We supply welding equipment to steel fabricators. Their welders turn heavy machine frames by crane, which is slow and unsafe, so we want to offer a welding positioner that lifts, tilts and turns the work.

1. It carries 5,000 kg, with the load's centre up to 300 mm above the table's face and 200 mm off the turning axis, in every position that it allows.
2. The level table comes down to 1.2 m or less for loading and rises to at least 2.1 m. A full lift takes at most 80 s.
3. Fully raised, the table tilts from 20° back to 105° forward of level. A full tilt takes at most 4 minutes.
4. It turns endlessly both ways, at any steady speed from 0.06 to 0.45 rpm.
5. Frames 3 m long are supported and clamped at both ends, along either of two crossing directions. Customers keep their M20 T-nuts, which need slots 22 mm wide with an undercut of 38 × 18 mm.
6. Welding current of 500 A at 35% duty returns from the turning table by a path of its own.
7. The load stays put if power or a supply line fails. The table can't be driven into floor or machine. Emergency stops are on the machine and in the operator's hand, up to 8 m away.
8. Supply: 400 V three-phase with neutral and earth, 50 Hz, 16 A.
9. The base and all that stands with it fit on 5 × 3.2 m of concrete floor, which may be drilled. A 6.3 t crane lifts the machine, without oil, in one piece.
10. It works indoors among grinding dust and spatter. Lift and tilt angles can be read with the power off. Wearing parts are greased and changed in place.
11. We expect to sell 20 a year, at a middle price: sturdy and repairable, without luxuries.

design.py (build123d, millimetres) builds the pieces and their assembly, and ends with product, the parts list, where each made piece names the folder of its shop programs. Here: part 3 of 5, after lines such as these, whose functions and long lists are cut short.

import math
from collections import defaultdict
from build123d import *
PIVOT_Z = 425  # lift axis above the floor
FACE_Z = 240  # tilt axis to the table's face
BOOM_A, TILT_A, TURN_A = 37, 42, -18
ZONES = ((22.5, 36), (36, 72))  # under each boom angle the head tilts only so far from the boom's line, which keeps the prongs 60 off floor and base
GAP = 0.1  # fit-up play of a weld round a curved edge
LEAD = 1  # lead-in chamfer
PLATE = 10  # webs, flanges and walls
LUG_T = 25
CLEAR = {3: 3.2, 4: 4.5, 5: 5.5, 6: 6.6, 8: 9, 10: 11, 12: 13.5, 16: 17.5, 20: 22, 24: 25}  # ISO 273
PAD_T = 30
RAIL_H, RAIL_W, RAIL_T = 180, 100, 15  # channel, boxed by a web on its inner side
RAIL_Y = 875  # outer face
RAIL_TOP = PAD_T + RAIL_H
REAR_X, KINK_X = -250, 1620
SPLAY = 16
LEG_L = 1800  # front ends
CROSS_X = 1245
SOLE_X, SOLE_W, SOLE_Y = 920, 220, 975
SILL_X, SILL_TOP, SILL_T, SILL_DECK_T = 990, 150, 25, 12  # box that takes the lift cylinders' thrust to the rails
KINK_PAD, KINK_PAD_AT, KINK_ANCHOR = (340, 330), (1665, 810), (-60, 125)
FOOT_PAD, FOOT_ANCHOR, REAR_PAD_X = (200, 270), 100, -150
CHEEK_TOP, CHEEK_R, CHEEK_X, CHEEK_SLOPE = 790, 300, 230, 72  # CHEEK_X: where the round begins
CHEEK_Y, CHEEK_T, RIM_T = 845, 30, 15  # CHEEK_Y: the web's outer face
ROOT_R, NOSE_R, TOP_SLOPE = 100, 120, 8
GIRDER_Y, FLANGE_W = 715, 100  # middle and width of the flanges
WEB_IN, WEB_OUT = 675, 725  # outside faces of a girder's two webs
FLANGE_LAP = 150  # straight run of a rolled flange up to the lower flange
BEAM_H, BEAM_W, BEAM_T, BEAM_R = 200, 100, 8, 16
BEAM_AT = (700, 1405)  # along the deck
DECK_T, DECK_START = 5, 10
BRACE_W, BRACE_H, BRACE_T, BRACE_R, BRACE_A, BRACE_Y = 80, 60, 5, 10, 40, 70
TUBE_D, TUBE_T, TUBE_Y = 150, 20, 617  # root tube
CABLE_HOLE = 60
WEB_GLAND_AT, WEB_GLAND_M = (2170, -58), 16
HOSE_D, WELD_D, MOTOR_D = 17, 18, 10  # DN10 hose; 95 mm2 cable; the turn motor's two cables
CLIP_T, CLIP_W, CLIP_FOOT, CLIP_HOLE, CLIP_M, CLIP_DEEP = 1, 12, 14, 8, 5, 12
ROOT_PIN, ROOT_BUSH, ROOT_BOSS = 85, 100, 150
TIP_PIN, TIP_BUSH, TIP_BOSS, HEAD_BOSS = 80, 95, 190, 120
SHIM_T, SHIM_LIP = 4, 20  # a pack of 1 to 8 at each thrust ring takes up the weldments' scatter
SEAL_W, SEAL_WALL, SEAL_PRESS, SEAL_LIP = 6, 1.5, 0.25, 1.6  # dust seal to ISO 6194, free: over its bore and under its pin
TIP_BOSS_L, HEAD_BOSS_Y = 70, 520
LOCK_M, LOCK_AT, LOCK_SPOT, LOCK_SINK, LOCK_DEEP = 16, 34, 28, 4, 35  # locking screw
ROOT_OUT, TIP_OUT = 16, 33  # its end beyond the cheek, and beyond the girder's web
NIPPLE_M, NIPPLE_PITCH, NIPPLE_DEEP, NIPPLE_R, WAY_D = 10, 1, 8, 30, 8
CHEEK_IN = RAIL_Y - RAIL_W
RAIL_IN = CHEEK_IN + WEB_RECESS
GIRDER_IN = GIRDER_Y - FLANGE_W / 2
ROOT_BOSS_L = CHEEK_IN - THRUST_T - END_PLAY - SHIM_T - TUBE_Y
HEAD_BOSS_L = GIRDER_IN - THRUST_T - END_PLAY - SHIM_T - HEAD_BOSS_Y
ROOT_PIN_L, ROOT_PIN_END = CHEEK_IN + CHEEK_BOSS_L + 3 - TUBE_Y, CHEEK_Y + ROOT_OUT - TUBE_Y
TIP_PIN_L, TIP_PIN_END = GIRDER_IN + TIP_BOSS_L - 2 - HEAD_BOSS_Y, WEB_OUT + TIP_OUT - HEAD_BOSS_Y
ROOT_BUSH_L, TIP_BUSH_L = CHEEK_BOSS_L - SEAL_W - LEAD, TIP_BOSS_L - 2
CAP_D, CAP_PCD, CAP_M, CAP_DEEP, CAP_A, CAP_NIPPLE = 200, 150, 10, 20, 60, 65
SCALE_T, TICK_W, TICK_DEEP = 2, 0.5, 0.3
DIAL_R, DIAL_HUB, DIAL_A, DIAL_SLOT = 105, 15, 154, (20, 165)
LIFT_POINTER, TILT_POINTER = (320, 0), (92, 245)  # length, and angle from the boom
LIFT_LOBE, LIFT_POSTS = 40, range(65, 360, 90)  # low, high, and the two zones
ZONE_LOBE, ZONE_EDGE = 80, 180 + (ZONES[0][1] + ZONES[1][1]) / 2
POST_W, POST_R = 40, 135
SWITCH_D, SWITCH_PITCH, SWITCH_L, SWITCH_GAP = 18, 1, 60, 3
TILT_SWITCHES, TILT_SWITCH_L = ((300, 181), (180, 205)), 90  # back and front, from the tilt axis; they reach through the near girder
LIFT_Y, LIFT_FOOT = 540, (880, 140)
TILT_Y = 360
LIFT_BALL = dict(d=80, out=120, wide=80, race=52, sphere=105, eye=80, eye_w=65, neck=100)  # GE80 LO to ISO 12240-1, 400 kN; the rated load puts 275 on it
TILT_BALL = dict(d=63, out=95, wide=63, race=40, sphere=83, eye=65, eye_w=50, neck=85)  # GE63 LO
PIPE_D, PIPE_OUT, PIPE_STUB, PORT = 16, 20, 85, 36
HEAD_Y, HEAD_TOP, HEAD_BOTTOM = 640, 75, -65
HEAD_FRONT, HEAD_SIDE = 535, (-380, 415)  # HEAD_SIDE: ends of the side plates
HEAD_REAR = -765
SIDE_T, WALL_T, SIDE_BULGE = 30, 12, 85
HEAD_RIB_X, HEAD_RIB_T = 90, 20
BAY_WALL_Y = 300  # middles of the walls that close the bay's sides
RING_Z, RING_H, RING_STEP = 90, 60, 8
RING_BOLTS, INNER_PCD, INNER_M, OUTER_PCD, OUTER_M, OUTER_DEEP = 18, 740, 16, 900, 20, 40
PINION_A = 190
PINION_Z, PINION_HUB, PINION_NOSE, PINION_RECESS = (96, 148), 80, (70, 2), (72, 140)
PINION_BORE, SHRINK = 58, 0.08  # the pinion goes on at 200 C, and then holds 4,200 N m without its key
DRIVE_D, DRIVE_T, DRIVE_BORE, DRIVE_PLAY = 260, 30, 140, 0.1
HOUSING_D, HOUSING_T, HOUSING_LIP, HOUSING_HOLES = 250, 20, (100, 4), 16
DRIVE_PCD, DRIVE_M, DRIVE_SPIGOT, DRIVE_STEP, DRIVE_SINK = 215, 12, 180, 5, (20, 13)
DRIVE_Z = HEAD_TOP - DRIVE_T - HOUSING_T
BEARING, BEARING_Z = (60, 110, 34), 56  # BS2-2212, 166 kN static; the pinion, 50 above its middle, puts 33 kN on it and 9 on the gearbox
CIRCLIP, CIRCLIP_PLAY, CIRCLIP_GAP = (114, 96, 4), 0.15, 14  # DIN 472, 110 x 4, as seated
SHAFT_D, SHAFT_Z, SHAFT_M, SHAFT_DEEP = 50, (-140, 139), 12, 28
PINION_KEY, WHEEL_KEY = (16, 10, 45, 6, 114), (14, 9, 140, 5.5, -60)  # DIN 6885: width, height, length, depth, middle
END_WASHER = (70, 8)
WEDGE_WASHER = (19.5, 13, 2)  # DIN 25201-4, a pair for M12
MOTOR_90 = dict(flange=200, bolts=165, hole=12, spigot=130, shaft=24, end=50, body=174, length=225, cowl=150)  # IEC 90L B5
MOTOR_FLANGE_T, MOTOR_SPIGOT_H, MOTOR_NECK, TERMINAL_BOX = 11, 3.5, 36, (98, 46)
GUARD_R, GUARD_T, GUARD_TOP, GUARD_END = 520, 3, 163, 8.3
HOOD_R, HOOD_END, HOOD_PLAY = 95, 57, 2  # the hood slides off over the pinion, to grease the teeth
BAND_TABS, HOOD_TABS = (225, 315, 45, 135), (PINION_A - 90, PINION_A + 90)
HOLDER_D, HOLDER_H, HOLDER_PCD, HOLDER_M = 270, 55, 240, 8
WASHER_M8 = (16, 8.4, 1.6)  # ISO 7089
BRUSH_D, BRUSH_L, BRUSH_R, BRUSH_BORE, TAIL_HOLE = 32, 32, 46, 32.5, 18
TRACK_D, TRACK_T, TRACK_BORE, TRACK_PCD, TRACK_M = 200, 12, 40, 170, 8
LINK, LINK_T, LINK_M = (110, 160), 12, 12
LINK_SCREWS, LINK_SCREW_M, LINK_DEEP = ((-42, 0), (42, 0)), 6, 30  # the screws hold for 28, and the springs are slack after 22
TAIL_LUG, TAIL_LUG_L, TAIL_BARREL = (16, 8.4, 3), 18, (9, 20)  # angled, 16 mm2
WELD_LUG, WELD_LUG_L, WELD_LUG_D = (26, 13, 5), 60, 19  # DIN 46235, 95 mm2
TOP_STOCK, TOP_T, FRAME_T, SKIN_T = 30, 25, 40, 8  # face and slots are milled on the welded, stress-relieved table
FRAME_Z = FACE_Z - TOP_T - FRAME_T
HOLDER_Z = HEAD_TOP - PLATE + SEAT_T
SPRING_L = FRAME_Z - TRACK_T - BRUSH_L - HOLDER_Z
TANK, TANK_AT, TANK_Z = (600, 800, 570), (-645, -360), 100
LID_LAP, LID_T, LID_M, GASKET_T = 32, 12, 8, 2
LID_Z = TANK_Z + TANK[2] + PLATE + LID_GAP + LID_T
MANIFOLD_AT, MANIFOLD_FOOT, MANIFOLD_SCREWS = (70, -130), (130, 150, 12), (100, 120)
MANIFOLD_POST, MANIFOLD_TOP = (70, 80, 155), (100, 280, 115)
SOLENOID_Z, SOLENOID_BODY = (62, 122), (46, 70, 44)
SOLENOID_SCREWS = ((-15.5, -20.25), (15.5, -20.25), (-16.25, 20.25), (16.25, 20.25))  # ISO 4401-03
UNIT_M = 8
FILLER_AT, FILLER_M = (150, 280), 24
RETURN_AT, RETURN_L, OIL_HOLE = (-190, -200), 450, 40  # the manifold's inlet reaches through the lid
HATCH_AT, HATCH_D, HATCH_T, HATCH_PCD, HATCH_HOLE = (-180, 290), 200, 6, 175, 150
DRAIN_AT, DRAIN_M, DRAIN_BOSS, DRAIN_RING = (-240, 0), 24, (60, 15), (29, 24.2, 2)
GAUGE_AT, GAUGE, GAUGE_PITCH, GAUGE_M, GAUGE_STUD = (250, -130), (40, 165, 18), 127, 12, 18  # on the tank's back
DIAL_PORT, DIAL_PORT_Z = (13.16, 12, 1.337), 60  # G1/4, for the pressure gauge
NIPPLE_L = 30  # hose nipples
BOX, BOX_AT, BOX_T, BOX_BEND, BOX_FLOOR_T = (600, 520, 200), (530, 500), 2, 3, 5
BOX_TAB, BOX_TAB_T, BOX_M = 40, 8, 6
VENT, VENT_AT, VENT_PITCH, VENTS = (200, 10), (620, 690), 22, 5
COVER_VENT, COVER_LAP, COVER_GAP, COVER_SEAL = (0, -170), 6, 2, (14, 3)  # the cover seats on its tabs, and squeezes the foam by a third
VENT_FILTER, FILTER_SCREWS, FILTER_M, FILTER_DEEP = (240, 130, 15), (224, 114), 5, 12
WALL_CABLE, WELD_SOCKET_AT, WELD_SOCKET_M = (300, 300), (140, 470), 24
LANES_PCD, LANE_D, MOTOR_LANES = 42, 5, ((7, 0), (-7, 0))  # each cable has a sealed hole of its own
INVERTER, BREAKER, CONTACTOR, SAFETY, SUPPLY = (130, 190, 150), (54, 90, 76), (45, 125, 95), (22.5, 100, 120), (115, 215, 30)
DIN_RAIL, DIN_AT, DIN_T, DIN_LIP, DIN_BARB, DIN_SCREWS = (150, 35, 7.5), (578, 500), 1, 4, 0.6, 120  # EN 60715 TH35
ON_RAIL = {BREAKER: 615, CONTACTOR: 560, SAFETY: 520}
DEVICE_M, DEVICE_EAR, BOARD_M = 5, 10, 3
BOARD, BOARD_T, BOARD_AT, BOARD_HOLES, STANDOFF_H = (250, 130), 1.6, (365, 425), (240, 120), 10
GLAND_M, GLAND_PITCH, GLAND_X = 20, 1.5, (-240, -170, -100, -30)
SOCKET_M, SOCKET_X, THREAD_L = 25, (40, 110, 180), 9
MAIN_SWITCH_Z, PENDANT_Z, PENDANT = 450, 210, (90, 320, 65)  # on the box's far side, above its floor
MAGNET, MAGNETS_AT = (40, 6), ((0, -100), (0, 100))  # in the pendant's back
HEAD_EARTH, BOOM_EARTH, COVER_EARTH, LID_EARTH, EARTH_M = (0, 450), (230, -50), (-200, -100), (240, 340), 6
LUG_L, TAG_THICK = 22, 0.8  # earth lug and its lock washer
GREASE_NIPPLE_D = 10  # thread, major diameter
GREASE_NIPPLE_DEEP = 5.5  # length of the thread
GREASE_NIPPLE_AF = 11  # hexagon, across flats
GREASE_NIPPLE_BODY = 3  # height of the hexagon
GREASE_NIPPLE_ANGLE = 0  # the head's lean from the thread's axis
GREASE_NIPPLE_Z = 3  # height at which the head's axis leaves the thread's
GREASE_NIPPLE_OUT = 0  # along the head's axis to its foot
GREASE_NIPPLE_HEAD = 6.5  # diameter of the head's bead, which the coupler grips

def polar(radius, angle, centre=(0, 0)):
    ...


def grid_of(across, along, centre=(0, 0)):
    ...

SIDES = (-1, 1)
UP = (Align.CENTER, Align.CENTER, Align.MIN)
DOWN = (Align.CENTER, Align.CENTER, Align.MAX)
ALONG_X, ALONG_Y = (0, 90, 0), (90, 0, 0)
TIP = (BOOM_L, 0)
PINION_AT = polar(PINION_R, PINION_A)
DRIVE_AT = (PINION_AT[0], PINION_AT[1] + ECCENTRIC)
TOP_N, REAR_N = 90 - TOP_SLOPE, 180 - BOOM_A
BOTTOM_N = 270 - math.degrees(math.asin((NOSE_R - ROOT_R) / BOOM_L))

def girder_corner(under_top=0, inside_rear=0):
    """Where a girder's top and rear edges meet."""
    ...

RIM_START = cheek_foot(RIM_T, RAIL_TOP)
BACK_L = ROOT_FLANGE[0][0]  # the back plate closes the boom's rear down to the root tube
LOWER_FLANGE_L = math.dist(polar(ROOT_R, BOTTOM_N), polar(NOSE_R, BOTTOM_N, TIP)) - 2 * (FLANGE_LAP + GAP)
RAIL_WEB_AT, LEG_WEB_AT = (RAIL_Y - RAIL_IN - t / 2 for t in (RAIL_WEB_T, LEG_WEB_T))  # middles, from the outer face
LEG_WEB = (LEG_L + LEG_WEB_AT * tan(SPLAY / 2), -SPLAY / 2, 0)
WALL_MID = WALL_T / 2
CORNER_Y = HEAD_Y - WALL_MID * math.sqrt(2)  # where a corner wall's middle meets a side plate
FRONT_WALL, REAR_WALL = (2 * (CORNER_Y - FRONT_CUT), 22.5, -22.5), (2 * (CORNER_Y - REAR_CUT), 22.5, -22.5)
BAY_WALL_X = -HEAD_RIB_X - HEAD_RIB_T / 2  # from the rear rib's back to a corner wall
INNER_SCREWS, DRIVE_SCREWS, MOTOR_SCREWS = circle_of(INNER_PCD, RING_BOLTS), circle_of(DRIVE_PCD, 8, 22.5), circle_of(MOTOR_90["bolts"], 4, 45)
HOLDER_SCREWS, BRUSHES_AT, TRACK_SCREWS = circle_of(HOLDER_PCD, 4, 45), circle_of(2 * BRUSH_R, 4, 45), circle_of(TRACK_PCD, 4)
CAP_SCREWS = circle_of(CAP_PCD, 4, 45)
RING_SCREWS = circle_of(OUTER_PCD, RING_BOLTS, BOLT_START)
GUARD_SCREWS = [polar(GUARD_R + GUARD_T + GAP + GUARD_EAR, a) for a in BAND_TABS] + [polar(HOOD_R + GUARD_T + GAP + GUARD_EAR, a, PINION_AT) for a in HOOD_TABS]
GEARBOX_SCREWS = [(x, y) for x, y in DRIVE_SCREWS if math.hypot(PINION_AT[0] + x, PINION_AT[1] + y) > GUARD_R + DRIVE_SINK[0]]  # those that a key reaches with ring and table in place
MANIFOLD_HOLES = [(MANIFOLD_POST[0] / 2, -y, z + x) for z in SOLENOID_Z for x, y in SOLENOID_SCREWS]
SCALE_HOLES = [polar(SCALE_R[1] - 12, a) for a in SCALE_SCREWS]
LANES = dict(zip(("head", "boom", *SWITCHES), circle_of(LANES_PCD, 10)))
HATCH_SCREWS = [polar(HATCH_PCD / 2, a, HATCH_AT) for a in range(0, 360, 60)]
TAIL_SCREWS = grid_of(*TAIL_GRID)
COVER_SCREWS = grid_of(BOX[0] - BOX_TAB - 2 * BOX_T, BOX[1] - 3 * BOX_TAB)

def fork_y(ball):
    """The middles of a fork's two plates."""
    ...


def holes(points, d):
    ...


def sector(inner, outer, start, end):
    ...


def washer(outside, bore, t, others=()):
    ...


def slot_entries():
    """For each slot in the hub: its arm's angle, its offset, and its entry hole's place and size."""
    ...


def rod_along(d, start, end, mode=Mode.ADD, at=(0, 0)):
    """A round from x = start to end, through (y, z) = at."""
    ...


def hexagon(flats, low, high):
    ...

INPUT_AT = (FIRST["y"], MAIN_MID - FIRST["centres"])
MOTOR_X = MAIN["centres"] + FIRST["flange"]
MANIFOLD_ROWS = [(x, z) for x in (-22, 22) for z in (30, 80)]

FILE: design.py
MANIFOLD_Z = MANIFOLD_FOOT[2] + MANIFOLD_POST[2]


def make_manifold():
    with BuildPart() as block:
        Box(*MANIFOLD_FOOT, align=UP)
        Box(*MANIFOLD_POST[:2], MANIFOLD_Z, align=UP)
        with Locations((0, 0, MANIFOLD_Z)):
            Box(*MANIFOLD_TOP, align=UP)
        with Locations(*[(x, y, MANIFOLD_FOOT[2]) for x, y in grid_of(*MANIFOLD_SCREWS)]):
            Hole(CLEAR[UNIT_M] / 2, MANIFOLD_FOOT[2])
        with Locations(*[(x, MANIFOLD_TOP[1] / 2, MANIFOLD_Z + z) for x, z in MANIFOLD_ROWS], (0, -MANIFOLD_TOP[1] / 2, MANIFOLD_Z + PORT)):
            Cylinder(11, 2 * NIPPLE_L, rotation=ALONG_Y)
        with Locations(*[(MANIFOLD_TOP[0] / 2, y, MANIFOLD_Z + z) for y in (-105, -35, 35, 105) for z in (35, 90)]):
            Cylinder(9, 16, rotation=ALONG_X, mode=Mode.SUBTRACT)  # plugs of the cross drillings
        with Locations(*MANIFOLD_HOLES):
            Cylinder(5 / 2, 2 * PLATE, rotation=ALONG_X, mode=Mode.SUBTRACT)
        Cylinder(11, LID_T + NIPPLE_L, align=DOWN)  # the inlet; an O-ring in the foot seals round it
        with Locations(Location((-MANIFOLD_TOP[0] / 2, 0, MANIFOLD_Z + DIAL_PORT_Z), (0, -90, 0))):
            Hole(DIAL_PORT[0] / 2, DIAL_PORT[1] + 2)
            with Locations(*[(0, s * MANIFOLD_TOP[1] / 3) for s in SIDES]):  # the two relief valves
                add(hexagon(24, 0, NIPPLE_L))
    return block.part


def make_pressure_gauge():
    with BuildPart() as gauge:
        with Locations((0, 0, 14)):
            Cylinder(63 / 2, 30, align=UP)
        fillet(gauge.edges().group_by(Axis.Z)[-1], 2)
        add(hexagon(14, 0, 14))
        Cylinder(DIAL_PORT[0] / 2, DIAL_PORT[1], align=DOWN)
    return gauge.part


def make_level_gauge():
    with BuildPart() as gauge:
        with BuildSketch():
            SlotOverall(GAUGE[1], GAUGE[0], rotation=90)
        extrude(amount=GAUGE[2])
        with GridLocations(0, GAUGE_PITCH, 1, 2):
            add(hexagon(17, GAUGE[2], GAUGE[2] + 6))
            Cylinder(GAUGE_M / 2, GAUGE_STUD, align=DOWN)
    return gauge.part


def make_cleaning_cover():
    with BuildPart() as cover:
        Cylinder(HATCH_D / 2, HATCH_T, align=UP)
        with PolarLocations(HATCH_PCD / 2, len(HATCH_SCREWS)):
            Hole(CLEAR[UNIT_M] / 2)
    return cover.part


def make_drain_plug():
    with BuildPart() as plug:
        Cylinder(DRAIN_RING[0] / 2, 4, align=UP)
        add(hexagon(22, 4, 13))
        Cylinder(DRAIN_M / 2, 14, align=DOWN)
    return plug.part


def make_sealing_ring():
    return washer(*DRAIN_RING)


def make_solenoid_valve():
    with BuildPart() as valve:
        Box(*SOLENOID_BODY, align=UP)
        with Locations((0, 0, SOLENOID_BODY[2] / 2 + 1)):
            Cylinder(20, 210, rotation=ALONG_Y)
        with GridLocations(0, 140, 1, 2):
            with Locations((0, 0, SOLENOID_BODY[2] - 6)):
                Box(28, 28, 34, align=UP)  # keyed plugs
        with Locations(*[(x, y, SOLENOID_BODY[2]) for x, y in SOLENOID_SCREWS]):
            Hole(CLEAR[5] / 2)
    return valve.part


def make_filler_cap():
    with BuildPart() as cap:
        Cylinder(32, 45, align=UP)
        fillet(cap.edges().group_by(Axis.Z)[-1], 8)
        Cylinder(FILLER_M / 2, LID_T, align=DOWN)
    return cap.part


def device(size):
    """A unit with a step for its terminals. It clips on the rail, or has an ear at its top and bottom."""
    back = DIN_RAIL[2] * (size in ON_RAIL)
    with BuildPart() as unit:
        with Locations((0, 0, back)):
            Box(size[0], size[1], size[2] * 0.6 - back, align=UP)
            Box(size[0], size[1] * 0.7, size[2] - back, align=UP)
        if size in ON_RAIL:
            with Locations((0, 0, back)):
                Box(size[0], DIN_RAIL[1] + 2 * DIN_T, 3 * DIN_T, align=DOWN)
                Box(size[0], DIN_RAIL[1], DIN_T, align=DOWN, mode=Mode.SUBTRACT)
                Box(size[0], DIN_RAIL[1] - 2 * DIN_BARB, 3 * DIN_T, align=DOWN, mode=Mode.SUBTRACT)
        else:
            Box(size[0], size[1] + 2 * (DEVICE_EAR + 4), 4, align=UP)
            with GridLocations(0, size[1] + DEVICE_EAR + 2, 1, 2):
                Hole(CLEAR[DEVICE_M] / 2)
        with Locations((0, 0, size[2] * 0.6)):
            with GridLocations(size[0] / 4, size[1] * 0.85, 3, 2):
                Hole(min(3, size[0] / 10), 8)
    return unit.part


def make_din_rail():
    length, wide, high = DIN_RAIL
    with BuildPart() as rail:
        with BuildSketch(Plane.YZ):
            with Locations((0, high)):
                Rectangle(wide, DIN_T, align=(Align.CENTER, Align.MAX))
                Rectangle(wide - 2 * DIN_LIP, high, align=(Align.CENTER, Align.MAX))
                Rectangle(wide - 2 * (DIN_LIP + DIN_T), high - DIN_T, align=(Align.CENTER, Align.MAX), mode=Mode.SUBTRACT)
        extrude(amount=length / 2, both=True)
        with GridLocations(DIN_SCREWS, 0, 2, 1):
            Hole(CLEAR[DEVICE_M] / 2)
    return rail.part


def make_safety_relay():
    return device(SAFETY)


def make_vent_filter():
    """Its mat lies on the slots, under a grille."""
    with BuildPart() as frame:
        Box(*VENT_FILTER, align=UP)
        with GridLocations(0, 6, 1, 17):
            Box(VENT[0], 3, VENT_FILTER[2], align=UP, mode=Mode.SUBTRACT)
        Box(VENT[0], VENTS * VENT_PITCH - VENT[1], VENT_FILTER[2] / 2, align=UP)  # the mat
        with GridLocations(*FILTER_SCREWS, 2, 2):
            Hole(FILTER_M / 2, FILTER_DEEP)
    return frame.part


def make_main_switch():
    with BuildPart() as handle:
        with BuildSketch():
            RectangleRounded(65, 65, 6)
        extrude(amount=6)
        Cylinder(28, 18, align=UP)
        Box(50, 12, 36, align=UP)
        with Locations((0, 0, 27)):
            Cylinder(4, 12, rotation=ALONG_Y, mode=Mode.SUBTRACT)  # for a padlock
        Cylinder(11, 13, align=DOWN)
    return handle.part


def make_main_contacts():
    with BuildPart() as block:
        Box(54, 50, 65, align=DOWN)
        Cylinder(11, 13, align=DOWN, mode=Mode.SUBTRACT)
    return block.part


def make_pendant():
    """From the top: emergency stop; reset; pump on, off; up, down; front, back; turn left, right; speed."""
    with BuildPart() as pendant:
        Box(*PENDANT, align=UP)
        fillet(pendant.edges().filter_by(Axis.Z), PLATE)
        with Locations((0, 0, PENDANT[2])):
            with Locations((0, 125)):
                Cylinder(11, 30, align=UP)
                with Locations((0, 0, 18)):
                    Cylinder(20, 14, align=UP)
            with Locations((0, 80), (0, -130)):
                Cylinder(12, 10, align=UP)
            with Locations((0, -22)):
                with GridLocations(40, 40, 2, 4):
                    Cylinder(14, 6, align=UP)
        with Locations((0, -PENDANT[1] / 2, PENDANT[2] / 2)):
            Cylinder(13, NIPPLE_L, rotation=ALONG_Y, align=UP)  # its cable's gland
        with Locations(*MAGNETS_AT):
            Cylinder(MAGNET[0] / 2 + GAP, MAGNET[1], align=UP, mode=Mode.SUBTRACT)
    return pendant.part


def make_pendant_magnet():
    with BuildPart() as magnet:
        Cylinder(MAGNET[0] / 2, MAGNET[1], align=UP)
    return magnet.part


def make_inverter():
    return device(INVERTER)


def make_breaker():
    return device(BREAKER)


def make_contactor():
    return device(CONTACTOR)


def make_supply():
    return device(SUPPLY)


def screw_in(thread, flats, height, bore, pins=0, deep=THREAD_L):
    """A gland or, with pins, a socket: thread down -z, hexagon and barrel above."""
    with BuildPart() as body:
        Cylinder(flats / 2 - 2, height, align=UP)
        fillet(body.edges().group_by(Axis.Z)[-1], 2)
        add(hexagon(flats, 0, height / 4))
        Cylinder(thread / 2, deep, align=DOWN)
        Cylinder(bore / 2, 2 * height, align=UP if pins else Align.CENTER, mode=Mode.SUBTRACT)
        if pins:
            with Locations((bore / 2, 0, 0)):
                Box(3, 3, height - 3, align=UP)  # key
            with PolarLocations(bore * 0.3 * (pins > 1), pins):
                Cylinder(bore / 2 / (pins + 2), height / 2, align=UP)
    return body.part


def make_box_gland():
    return screw_in(GLAND_M, 24, 28, 12)


def make_web_gland():
    return screw_in(WEB_GLAND_M, 24, 26, 9)


def make_pendant_gland():
    return screw_in(SOCKET_M, 30, 30, 14)


def make_blanking_plug():
    with BuildPart() as plug:
        add(hexagon(22, 0, 4))
        Cylinder(SWITCH_D / 2, THREAD_L, align=DOWN)
    return plug.part


def saddle(d):
    """The cable lies along y, and the screw is at +x."""
    with BuildPart() as clip:
        with BuildSketch(Plane.XZ):
            with Locations((0, d / 2)):
                add(sector(d / 2, d / 2 + CLIP_T, 0, 200))
            with Locations((d / 2, 0)):
                Rectangle(CLIP_T, d / 2, align=Align.MIN)
                Rectangle(CLIP_FOOT, CLIP_T, align=Align.MIN)
        extrude(amount=CLIP_W / 2, both=True)
        with Locations((d / 2 + CLIP_HOLE, 0)):
            Hole(CLEAR[CLIP_M] / 2, CLIP_T)
    return clip.part


def make_cable_clip():
    return saddle(WELD_D)


def make_lead_clip():
    return saddle(MOTOR_D)


def make_control_socket():
    return screw_in(SOCKET_M, 32, 24, 18, pins=7)


def make_mains_inlet():
    return screw_in(SOCKET_M, 34, 32, 18, pins=5)


def make_weld_socket():
    return screw_in(WELD_SOCKET_M, 41, 36, 17, pins=1, deep=PLATE + 4)


def make_return_pipe():
    with BuildPart() as pipe:
        add(hexagon(32, 0, PLATE))
        Cylinder(11, NIPPLE_L, align=UP)
        Cylinder(FILLER_M / 2, LID_T, align=DOWN)
        Cylinder(9, RETURN_L, align=DOWN)
        Cylinder(6, 2 * RETURN_L, mode=Mode.SUBTRACT)
    return pipe.part


def make_earth_lug():
    with BuildPart() as lug:
        with Locations((LUG_L / 2, 0, 0)):
            Box(LUG_L, 6, TAG_THICK, align=UP)
        add(washer(12, 6.4, TAG_THICK))
        rod_along(5, LUG_L - 9, LUG_L, at=(0, 2.5))
        Cylinder(3.2, TAG_THICK, align=UP, mode=Mode.SUBTRACT)
    return lug.part


def make_lock_washer():
    return washer(11, 6.4, TAG_THICK)


def make_weld_lug():
    with BuildPart() as lug:
        add(washer(*WELD_LUG))
        with Locations((WELD_LUG[0] / 3, 0, 0)):
            Box(WELD_LUG[0], WELD_LUG_D, WELD_LUG[2], align=(Align.MIN, Align.CENTER, Align.MIN))
        rod_along(WELD_LUG_D, WELD_LUG[0], WELD_LUG_L, at=(0, WELD_LUG_D / 2 + 0.5))
    return lug.part


def make_tail_lug():
    with BuildPart() as lug:
        with BuildSketch():
            SlotCenterPoint((TAIL_LUG_L / 2, 0), (0, 0), TAIL_LUG[0])
            holes([(0, 0)], TAIL_LUG[1])
        extrude(amount=TAIL_LUG[2])
        with Locations((TAIL_LUG_L, 0)):
            Cylinder(TAIL_BARREL[0] / 2, TAIL_BARREL[1], align=UP)
    return lug.part


def make_wedge_washer():
    return washer(*WEDGE_WASHER)


def nut(d, flats, height):
    with BuildPart() as body:
        add(hexagon(flats, 0, height))
        Cylinder(d / 2, height, align=UP, mode=Mode.SUBTRACT)
    return body.part


def make_nut_m6():
    return nut(EARTH_M, 10, 5.2)


def make_nut_m12():
    return nut(GAUGE_M, 18, 10.8)


def make_washer_m8():
    return washer(*WASHER_M8)


def make_dust_seal():
    case, heel, lip = (ROOT_BUSH + SEAL_PRESS) / 2, ROOT_PIN / 2 + SEAL_WALL, (ROOT_PIN - SEAL_LIP) / 2
    with BuildPart() as seal:
        with BuildSketch(Plane.XZ):
            Polygon((case, 0), (case, SEAL_W), (heel, SEAL_W), (lip, SEAL_WALL), (heel, 0), (heel + SEAL_WALL, SEAL_W - SEAL_WALL),
                    (case - SEAL_WALL, SEAL_W - SEAL_WALL), (case - SEAL_WALL, 0), align=None)
        revolve(axis=Axis.Z)
    return seal.part


def make_grommet():
    with BuildPart() as grommet:
        Cylinder(CABLE_HOLE / 2 + 3, PLATE + 6)
        Cylinder(CABLE_HOLE, PLATE, mode=Mode.SUBTRACT)
        Cylinder(CABLE_HOLE / 2, PLATE)
        Cylinder(CABLE_HOLE / 2 - 5, 2 * PLATE, mode=Mode.SUBTRACT)
    return grommet.part


def make_cable_entry():
    with BuildPart() as entry:
        add(make_grommet())
        Cylinder(CABLE_HOLE / 2, PLATE)
        with Locations(*LANES.values()):
            Hole(LANE_D / 2)
        with Locations(*MOTOR_LANES):
            Hole(MOTOR_D / 2)
    return entry.part

def make_stop_button():
    with BuildPart() as button:
        with Locations((0, 0, 20)):
            Cylinder(20, 19, align=UP)
        fillet(button.edges().group_by(Axis.Z)[-1], 9)
        Cylinder(15, 11, align=UP)
        with Locations((0, 0, 20)):
            Cylinder(11, 33, align=DOWN)
    return button.part


def make_stop_contacts():
    with BuildPart() as block:
        Box(30, 38, 45, align=DOWN)
        Cylinder(11, 13, align=DOWN, mode=Mode.SUBTRACT)
    return block.part


def proximity_switch(length):
    with BuildPart() as switch:
        Cylinder(SWITCH_D / 2, length, align=UP)
        chamfer(switch.edges().filter_by(GeomType.CIRCLE), LEAD)
    return switch.part


def make_limit_switch():
    return proximity_switch(SWITCH_L)


def make_tilt_switch():
    return proximity_switch(TILT_SWITCH_L)


def make_switch_nut():
    return nut(SWITCH_D, 24, 4)


def make_brush():
    with BuildPart() as brush:
        Cylinder(BRUSH_D / 2, BRUSH_L, align=UP)
        chamfer(brush.edges().group_by(Axis.Z)[-1], LEAD)
    return brush.part


def make_grease_nipple_nipple():
    lean = math.radians(GREASE_NIPPLE_ANGLE)
    along = (math.sin(lean), 0, math.cos(lean))
    with BuildPart() as nipple:
        Cylinder(GREASE_NIPPLE_D / 2, GREASE_NIPPLE_DEEP, align=(Align.CENTER, Align.CENTER, Align.MAX))
        chamfer(nipple.edges().group_by(Axis.Z)[0], 0.6)
        with BuildSketch():
            RegularPolygon(GREASE_NIPPLE_AF / 2, 6, major_radius=False, rotation=30)  # a flat faces +x
        extrude(amount=GREASE_NIPPLE_BODY)
        with BuildSketch(Plane(origin=(0, 0, GREASE_NIPPLE_Z), x_dir=(along[2], 0, -along[0]), z_dir=(0, -1, 0))):  # half the head
            f = GREASE_NIPPLE_OUT
            Polygon((0, 0), (3, 0), (3, f), (2.45, f + 1.4), (2.45, f + 2.8), (GREASE_NIPPLE_HEAD / 2, f + 3.8), (GREASE_NIPPLE_HEAD / 2, f + 4.9), (1.6, f + 7.5), (0, f + 7.5), align=None)
        revolve(axis=Axis((0, 0, GREASE_NIPPLE_Z), along))
        with Locations(Plane(origin=(0, 0, GREASE_NIPPLE_Z), x_dir=(along[2], 0, -along[0]), z_dir=along).offset(GREASE_NIPPLE_OUT + 7.5)):
            Cylinder(1, 1, mode=Mode.SUBTRACT)
            with Locations((0, 0, -0.9)):
                Sphere(0.9)  # the ball that closes it
        with Locations((0, 0, -GREASE_NIPPLE_DEEP)):
            Cylinder(1.25, GREASE_NIPPLE_DEEP + GREASE_NIPPLE_Z, align=(Align.CENTER, Align.CENTER, Align.MIN), mode=Mode.SUBTRACT)
    return nipple.part


def make_standoff():
    with BuildPart() as standoff:
        add(hexagon(5.5, 0, STANDOFF_H))
        Cylinder(3 / 2, 6, align=DOWN)
        with Locations((0, 0, STANDOFF_H)):
            Hole(3 / 2, 7)
    return standoff.part


def screw(name):
    """A socket cap (ISO4762), button head (ISO7380) or hexagon (ISO4017) screw; it bears on z = 0."""
    kind, size = name.split(" M")
    d, length = map(int, size.split("x"))
    head = {3: 5.5, 5: 8.5, 6: 10, 8: 13, 10: 16, 12: 18, 16: 24, 20: 30}[d]
    key = {3: 2.5, 5: 4, 6: 5, 8: 6, 10: 8, 12: 10, 16: 14, 20: 17}[d]
    with BuildPart() as bolt:
        if kind == "ISO4017":
            add(hexagon(head, 0, {6: 4, 8: 5.3, 10: 6.4, 12: 7.5, 16: 10}[d]))
        elif kind == "ISO7380":
            Cone({5: 9.5, 6: 10.5}[d] / 2, d / 2, 0.55 * d, align=UP)
            add(hexagon(key - 1, d / 5, d), mode=Mode.SUBTRACT)
        else:
            Cylinder(head / 2, d, align=UP)
            add(hexagon(key, d / 2, d), mode=Mode.SUBTRACT)
        Cylinder(d / 2, length, align=DOWN)
    return bolt.part


# Where each copy stands

def spin(angle):
    """A turn in the side view, from +x up toward +z."""
    return Rot(0, -angle, 0)


def side_at(point, y=0):
    return Pos(point[0], y, point[1])


def facing(origin, z_dir, x_dir):
    return Plane(origin, x_dir=x_dir, z_dir=z_dir).location


def upright(y, t):
    """A plate that is drawn in the side view, centred on y."""
    return Pos(0, y + t / 2, 0) * Rot(90, 0, 0)


def outward(side, y):
    """A round piece whose z points away from the machine's middle."""
    return facing((0, side * y, 0), (0, side, 0), (1, 0, 0))


def toward(start, end):
    return side_at(start) * spin(math.degrees(math.atan2(end[1] - start[1], end[0] - start[0])))


def over(frame, points, z=0):
    return [frame * Pos(x, y, z) for x, y in points]


def point(frame, *at):
    return (frame * Pos(*at)).position


def way(frame, *along):
    return point(frame, *along) - frame.position


FLIP = Rot(180, 0, 0)
WORLD = Location()
PIVOT = Pos(0, 0, PIVOT_Z)
BOOM = PIVOT * spin(BOOM_A)
NOSE = BOOM * side_at(TIP)
DECK = BOOM * side_at(girder_corner()) * spin(-TOP_SLOPE)
HEAD = NOSE * spin(-BOOM_A - TILT_A)
WALLS = HEAD * Pos(0, 0, (HEAD_TOP + HEAD_BOTTOM) / 2)
TABLE = HEAD * Rot(0, 0, TURN_A)
GEARBOX = HEAD * Pos(*PINION_AT, DRIVE_Z)
PINION = HEAD * Pos(*PINION_AT) * Rot(0, 0, PINION_A - 180)
MOTOR = GEARBOX * facing((MOTOR_X, *INPUT_AT), (-1, 0, 0), (0, 0, -1))
LID = Pos(*TANK_AT, LID_Z)
WALL_FRONT = facing((REAR_X, 0, 0), (1, 0, 0), (0, 1, 0))  # its x and y are the machine's y and z
WALL_BACK = WALL_FRONT * Pos(0, 0, -PLATE)
COVER = WALL_BACK * Pos(*BOX_AT, -BOX[2] - COVER_GAP) * Rot(0, 180, 0)
BOX_FLOOR = Pos(REAR_X - PLATE - BOX[2] / 2, BOX_AT[0], BOX_AT[1] - BOX[1] / 2) * Rot(0, 0, 90)
NAMES = {-1: "near", 1: "far"}

places, bodies, joins, spot = defaultdict(list), defaultdict(list), [], {}


def place(piece, body, *locations):
    """Notes where copies stand and what carries them, and gives their names."""
    names = []
    for location in locations:
        places[piece].append(location)
        names.append(f"{piece}-{len(places[piece])}")
        spot[names[-1]] = location
    bodies[body] += names
    return names


def join(how, some, others, each=False):
    """Joins all of some to all of others, or each to its own."""
    pairs = zip(some, others) if each else [(a, b) for a in some for b in others]
    joins.extend([a, b, how] for a, b in pairs)


def weld(some, others, each=False):  # MAG fillet and butt welds
    join("weld", some, others, each)


def put(names, frame, along, travel):
    return [{"put": names, "from": list(way(frame, *along)), "travel": travel}]


def fit(names, travel, along=(0, 0, 1)):
    """Each copy comes in along an axis of its own; those that come the same way go in together."""
    ways = defaultdict(list)
    for name in names:
        ways[tuple(round(v, 6) for v in way(spot[name], *along))].append(name)
    return [{"put": together, "from": list(direction), "travel": travel} for direction, together in ways.items()]


def weave(name, *moves):
    """A copy that comes in by several straight moves, listed from its place outward."""
    return [{"put": [name], "path": [list(move) for move in moves]}]


def flange_screws(names, centre, travel):
    """Screws behind a motor's flange come in from the side, and then along their holes."""
    return [step for name in names for step in weave(name, way(spot[name], 0, 0, travel), (spot[name].position - centre) * 1.5)]


def group(name, steps, frame, along, travel):
    return [{"group": name, "steps": steps}, *put(["@" + name], frame, along, travel)]


def first(names):
    return [{"put": names}]


def earth_point(body, *frames, clamp="Screw M6x12", travel=30):
    """A lug between a lock washer and a screw or nut of its own, on bare metal."""
    return [step for k, piece in enumerate(("Lock washer", "Earth lug", clamp)) for step in fit(place(piece, body, *[frame * Pos(0, 0, k * TAG_THICK) for frame in frames]), travel)]


def behind(y, z, out=0):
    return WALL_BACK * Pos(y, z, -out) * Rot(0, 180, 0)


def clip_frame(frame, clip, face):
    at, heading, _ = clip
    return frame * side_at(at) * spin(heading - 90) * face


def clipped(body, frame, face, *clips):
    """Saddles with their screws."""
    steps = []
    for clip in clips:
        at, d = clip_frame(frame, clip, face), clip[2]
        steps += fit(place("Cable clip" if d == WELD_D else "Lead clip", body, at), 30) + fit(place("Screw M5x10", body, at * Pos(d / 2 + CLIP_HOLE, 0, CLIP_T)), 20)
    return steps


ABOVE, BELOW, AHEAD, ASTERN = (0, 0, 1), (0, 0, -1), (1, 0, 0), (-1, 0, 0)

# Base, boom, head and table are stress relieved after welding. They are larger than the shop's mill, so their bores, seats and the table's face are cut
# on a contractor's floor borer or gantry mill, from the zeros of their pieces' programs

# Base weldment
RAIL_MID = PAD_T + RAIL_H / 2
KINK = {s: Pos(KINK_X, s * RAIL_Y, RAIL_MID) * Rot(0, 0, s * SPLAY) * facing((0, 0, 0), (0, -s, 0), AHEAD) for s in SIDES}
MIRROR = {-1: Pos(0, 0, PAD_T) * FLIP, 1: WORLD}  # a pad, turned over for the near side
sole = place("Sole plate", "base", Pos(SOLE_X, 0, 0))
kink_pads = place("Kink pad", "base", *[Pos(KINK_PAD_AT[0], s * KINK_PAD_AT[1], 0) * MIRROR[s] for s in SIDES])
rear_pads = place("Foot pad", "base", *[Pos(REAR_PAD_X, s * (RAIL_Y - RAIL_W / 2), 0) * MIRROR[s] for s in SIDES])
toe_pads = place("Foot pad", "base", *[Pos(KINK_X, s * RAIL_Y, 0) * Rot(0, 0, s * SPLAY) * Pos(LEG_L - FOOT_PAD[0] / 2, -s * RAIL_W / 2, 0) * MIRROR[s] for s in SIDES])
rails = place("Rail", "base", *[facing((REAR_X, s * RAIL_Y, RAIL_MID), (0, -s, 0), AHEAD) for s in SIDES])
legs = place("Leg", "base", *KINK.values())
rail_webs = place("Rail web", "base", *[spot[rail] * Pos(0, 0, RAIL_WEB_AT) for rail in rails])
leg_webs = place("Leg web", "base", *[spot[leg] * Pos(LEG_L - LEG_WEB[0], 0, LEG_WEB_AT) for leg in legs])
sill = (place("Sill web", "base", facing((SILL_X, 0, SILL_TOP), AHEAD, (0, 1, 0)))
        + place("Sill deck", "base", Pos((SILL_X + SILL_T + CROSS_X - PLATE / 2) / 2, 0, SILL_TOP - SILL_DECK_T)))
leg_caps = place("Leg cap", "base", *[KINK[s] * facing((LEG_L, 0, RAIL_W / 2), AHEAD, (0, 1, 0)) for s in SIDES])
cross_flanges = place("Cross flange", "base", Pos(CROSS_X, 0, PAD_T), Pos(CROSS_X, 0, RAIL_TOP - PLATE))
cross_web = place("Cross web", "base", facing((CROSS_X - PLATE / 2, 0, RAIL_MID), AHEAD, (0, 1, 0)))
gussets = place("Gusset", "base", *[facing((CROSS_X + PLATE / 2, s * RAIL_IN, RAIL_MID + s * PLATE / 2), (0, 0, -s), AHEAD) for s in SIDES])
base_lugs = place("Base lug", "base", *[upright(s * LIFT_Y + y, LUG_T) for s in SIDES for y in fork_y(LIFT_BALL)])
centre_rib = place("Centre rib", "base", upright(0, LUG_T))
cheeks = place("Cheek", "base", *[upright(s * (CHEEK_Y - CHEEK_T / 2), CHEEK_T) for s in SIDES])
rims = place("Cheek rim", "base", *[side_at(polar(RIM_T, 90 - CHEEK_SLOPE, RIM_START), s * (RAIL_Y - RAIL_W / 2)) * spin(180 - CHEEK_SLOPE) for s in SIDES])
cheek_bosses = place("Cheek boss", "base", *[PIVOT * outward(s, CHEEK_IN) for s in SIDES])
rear_wall = place("Rear wall", "base", WALL_BACK)
top_bar = place("Top bar", "base", Pos(REAR_X + RAIL_W / 2, 0, CHEEK_TOP - RIM_T))
lift_posts = [PIVOT * spin(a) * Pos(0, CHEEK_Y, 0) for a in LIFT_POSTS]
base_posts = place("Cheek post", "base", *[post * facing((POST_R, 0, 0), AHEAD, (0, 1, 0)) for post in lift_posts])
box_hood = place("Box hood", "base", WALL_BACK * Pos(*BOX_AT, -BOX[2] / 2) * facing((BOX[0] / 2, -BOX[1] / 2, 0), ASTERN, (0, 1, 0)))
box_floor = place("Box floor", "base", BOX_FLOOR)
box_tabs = place("Box tab", "base", *[COVER * Pos(x, y, -BOX_TAB_T) * Rot(0, 0, 180 * (x > 0)) * Pos(-BOX_TAB / 2, 0, 0) for x, y in COVER_SCREWS])
weld(rails, sole + cross_flanges + rear_wall)
weld(rail_webs, cross_web + sill)
for others in (rail_webs, kink_pads, rear_pads, legs, cheeks, rims):
    weld(rails, others, each=True)
for some, others in ((legs, leg_webs), (rail_webs, leg_webs), (rail_webs, gussets), (legs, toe_pads), (legs, leg_caps), (cheeks, rims), (cheeks, cheek_bosses)):
    weld(some, others, each=True)
weld(cross_web, cross_flanges + gussets + sill[1:])
weld(sole, sill[:1] + cross_flanges[:1])
weld(sill[:1], sill[1:])
weld(base_lugs + centre_rib, sole + sill + cross_web)
weld(rear_wall, cheeks + rims + top_bar + box_hood + box_floor)
weld(top_bar, rims)
weld(cheeks[1:], base_posts)
weld(box_hood, box_floor + box_tabs)
order = (first(sole + kink_pads + rear_pads + toe_pads) + put(rails, WORLD, ABOVE, 200) + fit(rail_webs, 60)
         + put(sill[:1], WORLD, AHEAD, 700) + put(sill[1:], WORLD, AHEAD, 700) + put(cross_web, WORLD, AHEAD, 700) + put(base_lugs + centre_rib, WORLD, ABOVE, 200)
         + put(cross_flanges[:1], WORLD, AHEAD, 700) + put(cross_flanges[1:], WORLD, ABOVE, 100) + put(gussets, WORLD, AHEAD, 500) + put(legs, WORLD, ABOVE, 200) + fit(leg_webs, 200, AHEAD) + fit(leg_caps, 50)
         + put(cheeks, WORLD, ABOVE, 100) + fit(cheek_bosses, 100) + put(rims, WORLD, ABOVE, 600) + put(rear_wall, WORLD, ASTERN, 100) + put(top_bar, WORLD, ABOVE, 50)
         + fit(base_posts, 60, AHEAD) + put(box_hood, WORLD, ASTERN, 100) + put(box_floor, WORLD, BELOW, 50) + put(box_tabs, WORLD, ASTERN, 50))

# Boom weldment
CAP = {s: NOSE * spin(CAP_A) * outward(s, GIRDER_IN) for s in SIDES}
LOCK = {s: BOOM * spin(-90) * outward(s, TUBE_Y) for s in SIDES}
inner_webs = place("Inner web", "boom", *[BOOM * upright(s * (WEB_IN + PLATE / 2), PLATE) for s in SIDES])
outer_webs = place("Outer web", "boom", *[BOOM * upright(s * (WEB_OUT - PLATE / 2), PLATE) for s in SIDES])
top_flanges = place("Top flange", "boom", *[BOOM * side_at(polar(NOSE_R, BOTTOM_N, TIP), s * GIRDER_Y) * spin(BOTTOM_N + 90) * Pos(-FLANGE_LAP, 0, 0) for s in SIDES])
root_flanges = place("Root flange", "boom", *[BOOM * side_at(girder_corner(PLATE + GAP), s * GIRDER_Y) * spin(REAR_N + 90) for s in SIDES])
lower_flanges = place("Lower flange", "boom", *[BOOM * side_at(polar(ROOT_R, BOTTOM_N), s * GIRDER_Y) * spin(BOTTOM_N + 90) * Pos(FLANGE_LAP + GAP + LOWER_FLANGE_L / 2, 0, 0) for s in SIDES])
root_bosses = place("Root boss", "boom", *LOCK.values())
tip_bosses = place("Tip boss", "boom", *CAP.values())
root_tube = place("Root tube", "boom", BOOM * outward(1, -TUBE_Y))
lift_ribs = place("Lift rib", "boom", *[BOOM * upright(s * LIFT_Y + y, LUG_T) for s in SIDES for y in fork_y(LIFT_BALL)])
tilt_lugs = place("Tilt lug", "boom", *[BOOM * upright(s * TILT_Y + y, LUG_T) for s in SIDES for y in fork_y(TILT_BALL)])
beams = place("Cross beam", "boom", *[DECK * Pos(x, -WEB_IN, -PLATE - BEAM_H / 2) * Rot(0, 0, 90) for x in BEAM_AT])
braces = place("Brace", "boom", *[DECK * Pos(BEAM_AT[0] + BEAM_W / 2, s * BRACE_Y, -PLATE - BEAM_R - BRACE_H / 2) * Rot(90 - s * 90, 0, 0) * Rot(0, 0, BRACE_A) for s in SIDES])
deck = place("Deck", "boom", DECK * Pos((DECK_START + BEAM_AT[1] + BEAM_W / 2 - BEAM_R) / 2, 0, -PLATE))
back_plate = place("Back plate", "boom", BOOM * side_at(girder_corner(PLATE + GAP)) * spin(REAR_N + 90) * Pos(BACK_L / 2, 0, 0))
tilt_posts = [NOSE * spin(ZONE_EDGE - tilt) * Pos(0, WEB_OUT, 0) for _, tilt in ZONES]
boom_posts = place("Boom post", "boom", *[post * facing((POST_R, 0, 0), AHEAD, (0, 1, 0)) for post in tilt_posts])
for webs in (inner_webs, outer_webs):
    for others in (top_flanges, root_flanges, lower_flanges, root_bosses, tip_bosses):
        weld(webs, others, each=True)
for some, others in ((top_flanges, lower_flanges), (root_flanges, lower_flanges), (root_flanges, top_flanges)):
    weld(some, others, each=True)
weld(root_tube, root_bosses + lift_ribs + tilt_lugs)
weld(beams, inner_webs + braces + deck)
weld(lift_ribs, beams[:1] + deck)
weld(deck, top_flanges)
weld(back_plate, root_flanges + lift_ribs)
weld(outer_webs[1:], boom_posts)
boom_steps = first(root_tube)
for k, s in enumerate(SIDES):
    for plate in (tilt_lugs[2 * k:2 * k + 2][::s] + lift_ribs[2 * k:2 * k + 2][::s]):
        boom_steps += put([plate], BOOM, (0, s, 0), 350)
boom_steps += put(beams[:1], DECK, AHEAD, 50) + put(braces, DECK, ABOVE, 100) + put(beams[1:], DECK, AHEAD, 50)
for k, s in enumerate(SIDES):
    girder = (first([inner_webs[k]]) + fit([root_bosses[k], tip_bosses[k]], 150) + put([outer_webs[k]], BOOM, (0, s, 0), 80)
              + put([lower_flanges[k]], BOOM, BELOW, 50) + put([root_flanges[k]], BOOM, ASTERN, 300) + put([top_flanges[k]], BOOM * spin(-TOP_SLOPE / 2), AHEAD, 300))
    boom_steps += group(f"{NAMES[s]} girder", girder, BOOM, (0, s, 0), 100)
boom_steps += put(deck, DECK, ABOVE, 50) + fit(back_plate, 50, BELOW) + fit(boom_posts, 60, AHEAD)

# Head weldment
HEAD_LOCK = {s: HEAD * spin(-90) * outward(s, HEAD_BOSS_Y) for s in SIDES}
head_top = place("Head top", "head", HEAD * Pos(0, 0, HEAD_TOP - PLATE))
head_bottom = place("Head bottom", "head", HEAD * Pos(0, 0, HEAD_BOTTOM))
head_sides = place("Head side", "head", *[HEAD * upright(s * (HEAD_Y - SIDE_T / 2), SIDE_T) for s in SIDES])
head_bosses = place("Head boss", "head", *HEAD_LOCK.values())
head_front = place("Head front", "head", WALLS * Pos(HEAD_FRONT - WALL_MID, -FRONT_WALL[0] / 2, 0) * Rot(0, 0, 90))
head_rear = place("Head rear", "head", WALLS * Pos(HEAD_REAR + WALL_MID, REAR_WALL[0] / 2, 0) * Rot(0, 0, -90))
front_corners = place("Front corner", "head", *[WALLS * Rot(90 - s * 90, 0, 0) * Pos(HEAD_FRONT - WALL_MID, FRONT_WALL[0] / 2, 0) * Rot(0, 0, 135) for s in SIDES])
rear_corners = place("Rear corner", "head", *[WALLS * Rot(90 - s * 90, 0, 0) * Pos(HEAD_SIDE[0], CORNER_Y, 0) * Rot(0, 0, 225) for s in SIDES])
front_rib = place("Front rib", "head", WALLS * facing((HEAD_RIB_X - HEAD_RIB_T / 2, 0, 0), AHEAD, (0, 1, 0)))
rear_rib = place("Rear rib", "head", WALLS * facing((-HEAD_RIB_X - HEAD_RIB_T / 2, 0, 0), AHEAD, (0, 1, 0)))
bay_walls = place("Bay wall", "head", *[WALLS * Rot(90 - s * 90, 0, 0) * Pos(BAY_WALL_X, BAY_WALL_Y, 0) * Rot(0, 0, 180) for s in SIDES])
fork_ribs = place("Fork rib", "head", *[WALLS * upright(s * (TILT_Y + fork_y(TILT_BALL)[1]), HEAD_RIB_T) for s in SIDES])
forks = place("Fork", "head", *[HEAD * upright(s * TILT_Y + y, LUG_T) for s in SIDES for y in fork_y(TILT_BALL)])
ring_seat = place("Ring seat", "head", HEAD * Pos(0, 0, HEAD_TOP - PLATE))
drive_seat = place("Drive seat", "head", HEAD * Pos(*DRIVE_AT, HEAD_TOP - DRIVE_T))
head_walls = head_sides + head_front + head_rear + front_corners + rear_corners
weld(head_top, head_walls + ring_seat + drive_seat + front_rib + rear_rib + fork_ribs)
weld(head_bottom, head_sides + head_front + front_corners + rear_corners)
for others in (head_bosses, front_corners, rear_corners):
    weld(head_sides, others, each=True)
weld(head_sides + ring_seat, front_rib + rear_rib)
weld(head_front, front_corners + fork_ribs + forks)
weld(head_rear, rear_corners)
weld(front_rib, fork_ribs)
weld(head_top + head_bottom + ring_seat + rear_rib, bay_walls)
weld(rear_corners, bay_walls, each=True)
head_steps = first(head_top) + put(ring_seat + drive_seat, HEAD, BELOW, 60) + put(front_rib + rear_rib, HEAD, BELOW, 50)
for k, s in enumerate(SIDES):
    head_steps += group(f"{NAMES[s]} head side", first([head_sides[k]]) + fit([head_bosses[k]], 150), HEAD, (0, s, 0), 150)
head_steps += (put(fork_ribs, HEAD, BELOW, 150) + put(head_front + head_rear, HEAD, BELOW, 150) + put(front_corners + rear_corners, HEAD, BELOW, 150)
               + put(bay_walls, HEAD, BELOW, 150) + put(head_bottom, HEAD, BELOW, 50) + put(forks, HEAD, AHEAD, 50))

# Rotation drive
gearbox = place("Gearbox case", "head", GEARBOX)
wheel = place("Gearbox wheel", "pinion", GEARBOX * Rot(0, 0, PINION_A - 180))
middle = place("Gearbox middle shaft", "middle shaft", GEARBOX)
worm = place("Gearbox worm", "rotor", MOTOR)
motor = place("Turn motor", "head", MOTOR) + place("Turn motor cowl", "head", MOTOR) + place("Turn motor brake", "head", MOTOR * Pos(0, 0, -MOTOR_90["length"]))
rotor = place("Turn motor rotor", "rotor", MOTOR)
motor_bolts = place("Bolt M10x25", "head", *over(MOTOR * FLIP, MOTOR_SCREWS, MOTOR_FLANGE_T))
gearbox_screws = place("Screw M12x55", "head", *over(GEARBOX, GEARBOX_SCREWS, HOUSING_T + DRIVE_T - DRIVE_SINK[1]))
housing = place("Pinion housing", "head", GEARBOX)
circlip = place("Circlip", "head", PINION * Pos(0, 0, BEARING_Z - CIRCLIP[2]))
bearing = place("Pinion bearing outer", "head", PINION * Pos(0, 0, BEARING_Z)) + place("Pinion bearing inner", "pinion", PINION * Pos(0, 0, BEARING_Z))
shaft = place("Pinion shaft", "pinion", PINION)
pinion = place("Pinion", "pinion", PINION)
keys = (place("Pinion key", "pinion", PINION * facing((PINION_BORE / 2 - PINION_KEY[3], 0, PINION_KEY[4]), AHEAD, ABOVE))
        + place("Wheel key", "pinion", PINION * facing((SHAFT_D / 2 - WHEEL_KEY[3], 0, WHEEL_KEY[4]), AHEAD, ABOVE)))
shaft_end = [place(piece, "pinion", PINION * Pos(0, 0, PINION_RECESS[1] + z)) for piece, z in (("End washer", 0), ("Wedge washer", END_WASHER[1]), ("Bolt M12x30", END_WASHER[1] + WEDGE_WASHER[2]))]
ring = place("Slewing ring inner", "head", HEAD * Pos(0, 0, RING_Z)) + place("Slewing ring gear", "table", TABLE * Pos(0, 0, RING_Z))
ring_screws = place("Screw M16x60", "head", *over(HEAD, INNER_SCREWS, RING_Z + RING_H - RING_STEP - INNER_M - 1))
GUARD = HEAD * Pos(0, 0, (HEAD_TOP + GUARD_TOP) / 2)
bands = place("Guard band", "head", *[GUARD * Rot(0, 0, PINION_A + a) * facing((GUARD_R + GUARD_T, 0, 0), ASTERN, (0, 1, 0)) for a in (GUARD_END, 180)])
hood = place("Guard hood", "head", GUARD * Pos(*PINION_AT) * Rot(0, 0, PINION_A + 180 + HOOD_END) * facing((HOOD_R + GUARD_T, 0, 0), ASTERN, (0, 1, 0)))
guard_lid = place("Guard lid", "head", PINION * Pos(0, 0, GUARD_TOP - GUARD_T))
guard_tabs = place("Guard tab", "head", *[HEAD * Rot(0, 0, a) * Pos(GUARD_R + GUARD_T + GAP, 0, HEAD_TOP) for a in BAND_TABS])
hood_tabs = place("Guard tab", "head", *[HEAD * Pos(*PINION_AT) * Rot(0, 0, a) * Pos(HOOD_R + GUARD_T + GAP, 0, HEAD_TOP) for a in HOOD_TABS])
guard_screws = place("Screw M8x12", "head", *over(HEAD, GUARD_SCREWS, HEAD_TOP + GUARD_T))
join("press", bearing[1:] + pinion, shaft)  # the outer ring is a push fit between lip and circlip, and the shaft floats in the gearbox
join("snap", circlip, housing)
weld(hood, guard_lid + hood_tabs)
weld(bands[:1], bands[1:] + guard_tabs[:2])
weld(bands[1:], guard_tabs[2:])
gear_unit = first(gearbox + wheel + middle + worm) + put(motor + rotor, MOTOR, BELOW, 70) + flange_screws(motor_bolts, point(MOTOR, 0, 0, -MOTOR_FLANGE_T), 26)
guard = first(bands[:1]) + put(bands[1:], HEAD, ABOVE, 100) + put(guard_tabs, HEAD, BELOW, 20)
hood_steps = group("hood", first(hood) + fit(guard_lid, 20) + put(hood_tabs, HEAD, BELOW, 20), PINION, ASTERN, 200)
hood_steps += [step for name in guard_screws[4:] for step in weave(name, way(HEAD, 0, 0, 20), way(PINION, -400, 0, 0))]
cartridge = (first(housing) + put(bearing, HEAD, BELOW, 80) + put(circlip, HEAD, BELOW, 50) + group("keyed shaft", first(shaft) + fit(keys[1:], 20), HEAD, BELOW, 130)
             + weave(keys[0], way(PINION, PINION_KEY[1], 0, 0), way(PINION, 0, 0, 60)))
head_steps += (group("pinion cartridge", cartridge, HEAD, BELOW, 220) + group("gear unit", gear_unit, HEAD, BELOW, 200) + fit(gearbox_screws, 60)
               + fit(pinion, 100) + [step for name in shaft_end for step in fit(name, 40)])

# Welding return
holder = place("Brush holder", "head", HEAD * Pos(0, 0, HOLDER_Z))
holder_washers = place("Washer M8", "head", *over(HEAD, HOLDER_SCREWS, HOLDER_Z + HOLDER_H))
holder_screws = place("Screw M8x70", "head", *over(HEAD, HOLDER_SCREWS, HOLDER_Z + HOLDER_H + WASHER_M8[2]))
springs = place("Brush spring", "head", *over(HEAD, BRUSHES_AT, HOLDER_Z))
brushes = place("Brush", "head", *over(HEAD, BRUSHES_AT, HOLDER_Z + SPRING_L))
link = place("Link plate", "head", HEAD * Pos(0, 0, HOLDER_Z) * FLIP)
link_screws = place("Bolt M6x40", "head", *over(spot[link[0]], LINK_SCREWS, LINK_T))
RETURN_LUG = spot[link[0]] * Pos(0, 0, LINK_T) * Rot(0, 0, 90)
return_lug = [place(piece, "head", RETURN_LUG * Pos(0, 0, z)) for piece, z in (("Weld lug", 0), ("Wedge washer", WELD_LUG[2]), ("Bolt M12x20", WELD_LUG[2] + WEDGE_WASHER[2]))]
TAILS = [spot[link[0]] * Pos(x, y, LINK_T) * Rot(0, 0, 180 * (x > 0)) for x, y in TAIL_SCREWS]
tail_lugs = [place(piece, "head", *[tail * Pos(0, 0, z) for tail in TAILS]) for piece, z in (("Tail lug", 0), ("Washer M8", TAIL_LUG[2]), ("Screw M8x16", TAIL_LUG[2] + WASHER_M8[2]))]
PAST_MOTOR = [list(way(HEAD, *move)) for move in ((0, 0, -110), (0, -100, 0), (0, 0, -300))]
brush_gear = first(link) + fit(springs, 20) + fit(brushes, 20) + [step for names in tail_lugs + return_lug for step in fit(names, 30)]
brush_steps = [{"group": "brush gear", "steps": brush_gear}, *[{"put": names, "path": PAST_MOTOR} for names in (["@brush gear"], link_screws)]]
head_steps += (fit(holder, 50) + fit(holder_washers, 20) + fit(holder_screws, 80)
               + put(ring, HEAD, ABOVE, 100) + fit(ring_screws, 80) + group("guard", guard, HEAD, ABOVE, 100) + fit(guard_screws[:4], 20))

# Table weldment
ARMS = [TABLE * Rot(0, 0, arm) * Pos(0, y, 0) for arm, y, _, _ in slot_entries()]
hub = place("Table hub", "table", TABLE * Pos(0, 0, FACE_Z - TOP_T))
hub_frame = place("Hub frame", "table", TABLE * Pos(0, 0, FRAME_Z))
prongs = place("Prong", "table", *[arm * Pos(0, 0, FACE_Z - TOP_T) for arm in ARMS])
prong_frames = place("Prong frame", "table", *[arm * Pos(0, 0, FRAME_Z) for arm in ARMS])
skins = place("Prong skin", "table", *[arm * (Pos(0, 0, FRAME_Z - SKIN_T) if k % 2 else Pos(0, 0, FRAME_Z) * FLIP) for k, arm in enumerate(ARMS)])
table_seat = place("Table seat", "table", TABLE * Pos(0, 0, FRAME_Z) * Rot(0, 180, 0))
guard_ring = place("Guard ring", "table", TABLE * Pos(0, 0, FRAME_Z - SKIN_T))
track = place("Brush track", "table", TABLE * Pos(0, 0, FRAME_Z) * FLIP)  # on bare metal
track_screws = place("Screw M8x25", "table", *over(spot[track[0]], TRACK_SCREWS, TRACK_T))
table_screws = place("Screw M20x55", "table", *over(TABLE, RING_SCREWS, FRAME_Z))
weld(hub, hub_frame + prongs)
weld(hub_frame, prong_frames + skins + table_seat + guard_ring)
weld(prong_frames, prongs, each=True)
weld(prong_frames, skins, each=True)
table_steps = (first(hub) + put(prongs, HEAD, BELOW, 50) + put(hub_frame, HEAD, BELOW, 50) + put(prong_frames, HEAD, BELOW, 50) + put(table_seat, HEAD, BELOW, 50)
               + put(guard_ring, HEAD, BELOW, 50) + put(skins, HEAD, BELOW, 50) + fit(track, 30) + fit(track_screws, 40))

# Main pivots. Locking screws, keeper screws and the screws of pointers and cams go in with thread-locking compound.
root_bushes = place("Root bush", "base", *[PIVOT * outward(s, CHEEK_IN) for s in SIDES])
tip_bushes = place("Tip bush", "boom", *[NOSE * outward(s, GIRDER_IN) for s in SIDES])
dust_seals = place("Dust seal", "base", *[PIVOT * outward(s, CHEEK_IN + ROOT_BUSH_L) for s in SIDES])
root_pins = place("Root pin", "boom", *LOCK.values())
root_shims = place("Root shim", "boom", *[LOCK[s] * Pos(0, 0, ROOT_BOSS_L) for s in SIDES])
tip_shims = place("Tip shim", "head", *[HEAD_LOCK[s] * Pos(0, 0, HEAD_BOSS_L) for s in SIDES])
root_rings = place("Root thrust ring", "boom", *[LOCK[s] * Pos(0, 0, ROOT_BOSS_L + SHIM_T) for s in SIDES])
tip_rings = place("Tip thrust ring", "head", *[HEAD_LOCK[s] * Pos(0, 0, HEAD_BOSS_L + SHIM_T) for s in SIDES])
tip_pins = place("Tip pin", "head", *HEAD_LOCK.values())
root_locks = place("Screw M16x45", "boom", *[LOCK[s] * Location((ROOT_BOSS / 2 - LOCK_SINK, 0, LOCK_AT), ALONG_X) for s in SIDES])
tip_locks = place("Screw M16x45", "head", *[HEAD_LOCK[s] * Location((HEAD_BOSS / 2 - LOCK_SINK, 0, LOCK_AT), ALONG_X) for s in SIDES])
caps = place("Pivot cap", "boom", *[CAP[s] * Pos(0, 0, TIP_BOSS_L) for s in SIDES])
dial = place("Tilt dial", "boom", NOSE * spin(DIAL_A) * outward(-1, GIRDER_IN + TIP_BOSS_L + PLATE))
cap_bolts = place("Bolt M10x25", "boom", *[CAP[s] * Pos(x, y, TIP_BOSS_L + PLATE + SCALE_T * (s < 0 and x < 0)) for s in SIDES for x, y in CAP_SCREWS])
nipples = place("Grease nipple", "boom", *[LOCK[s] * Pos(-NIPPLE_R, 0, ROOT_PIN_L) for s in SIDES], *[CAP[s] * Pos(CAP_NIPPLE, 0, TIP_BOSS_L + PLATE) for s in SIDES])
join("press", root_bushes + dust_seals, 2 * cheek_bosses, each=True)
join("press", tip_bushes, tip_bosses, each=True)

# Indicators, limit switches and plates
ROOT_END, TIP_END = CHEEK_Y + ROOT_OUT, WEB_OUT + TIP_OUT
lift_scale = place("Lift scale", "base", PIVOT * outward(-1, CHEEK_Y))
scale_screws = place("Screw M5x10", "base", *over(spot[lift_scale[0]], SCALE_HOLES, SCALE_T))
pointers = (place("Lift pointer", "boom", BOOM * spin(LIFT_POINTER[1]) * outward(-1, ROOT_END))
            + place("Tilt pointer", "head", NOSE * spin(TILT_POINTER[1]) * outward(-1, TIP_END)))
cams = place("Limit cam", "boom", LOCK[1] * Pos(0, 0, ROOT_PIN_END)) + place("Zone cam", "head", HEAD_LOCK[1] * Pos(0, 0, TIP_PIN_END))
dowels, hand_screws = [], []
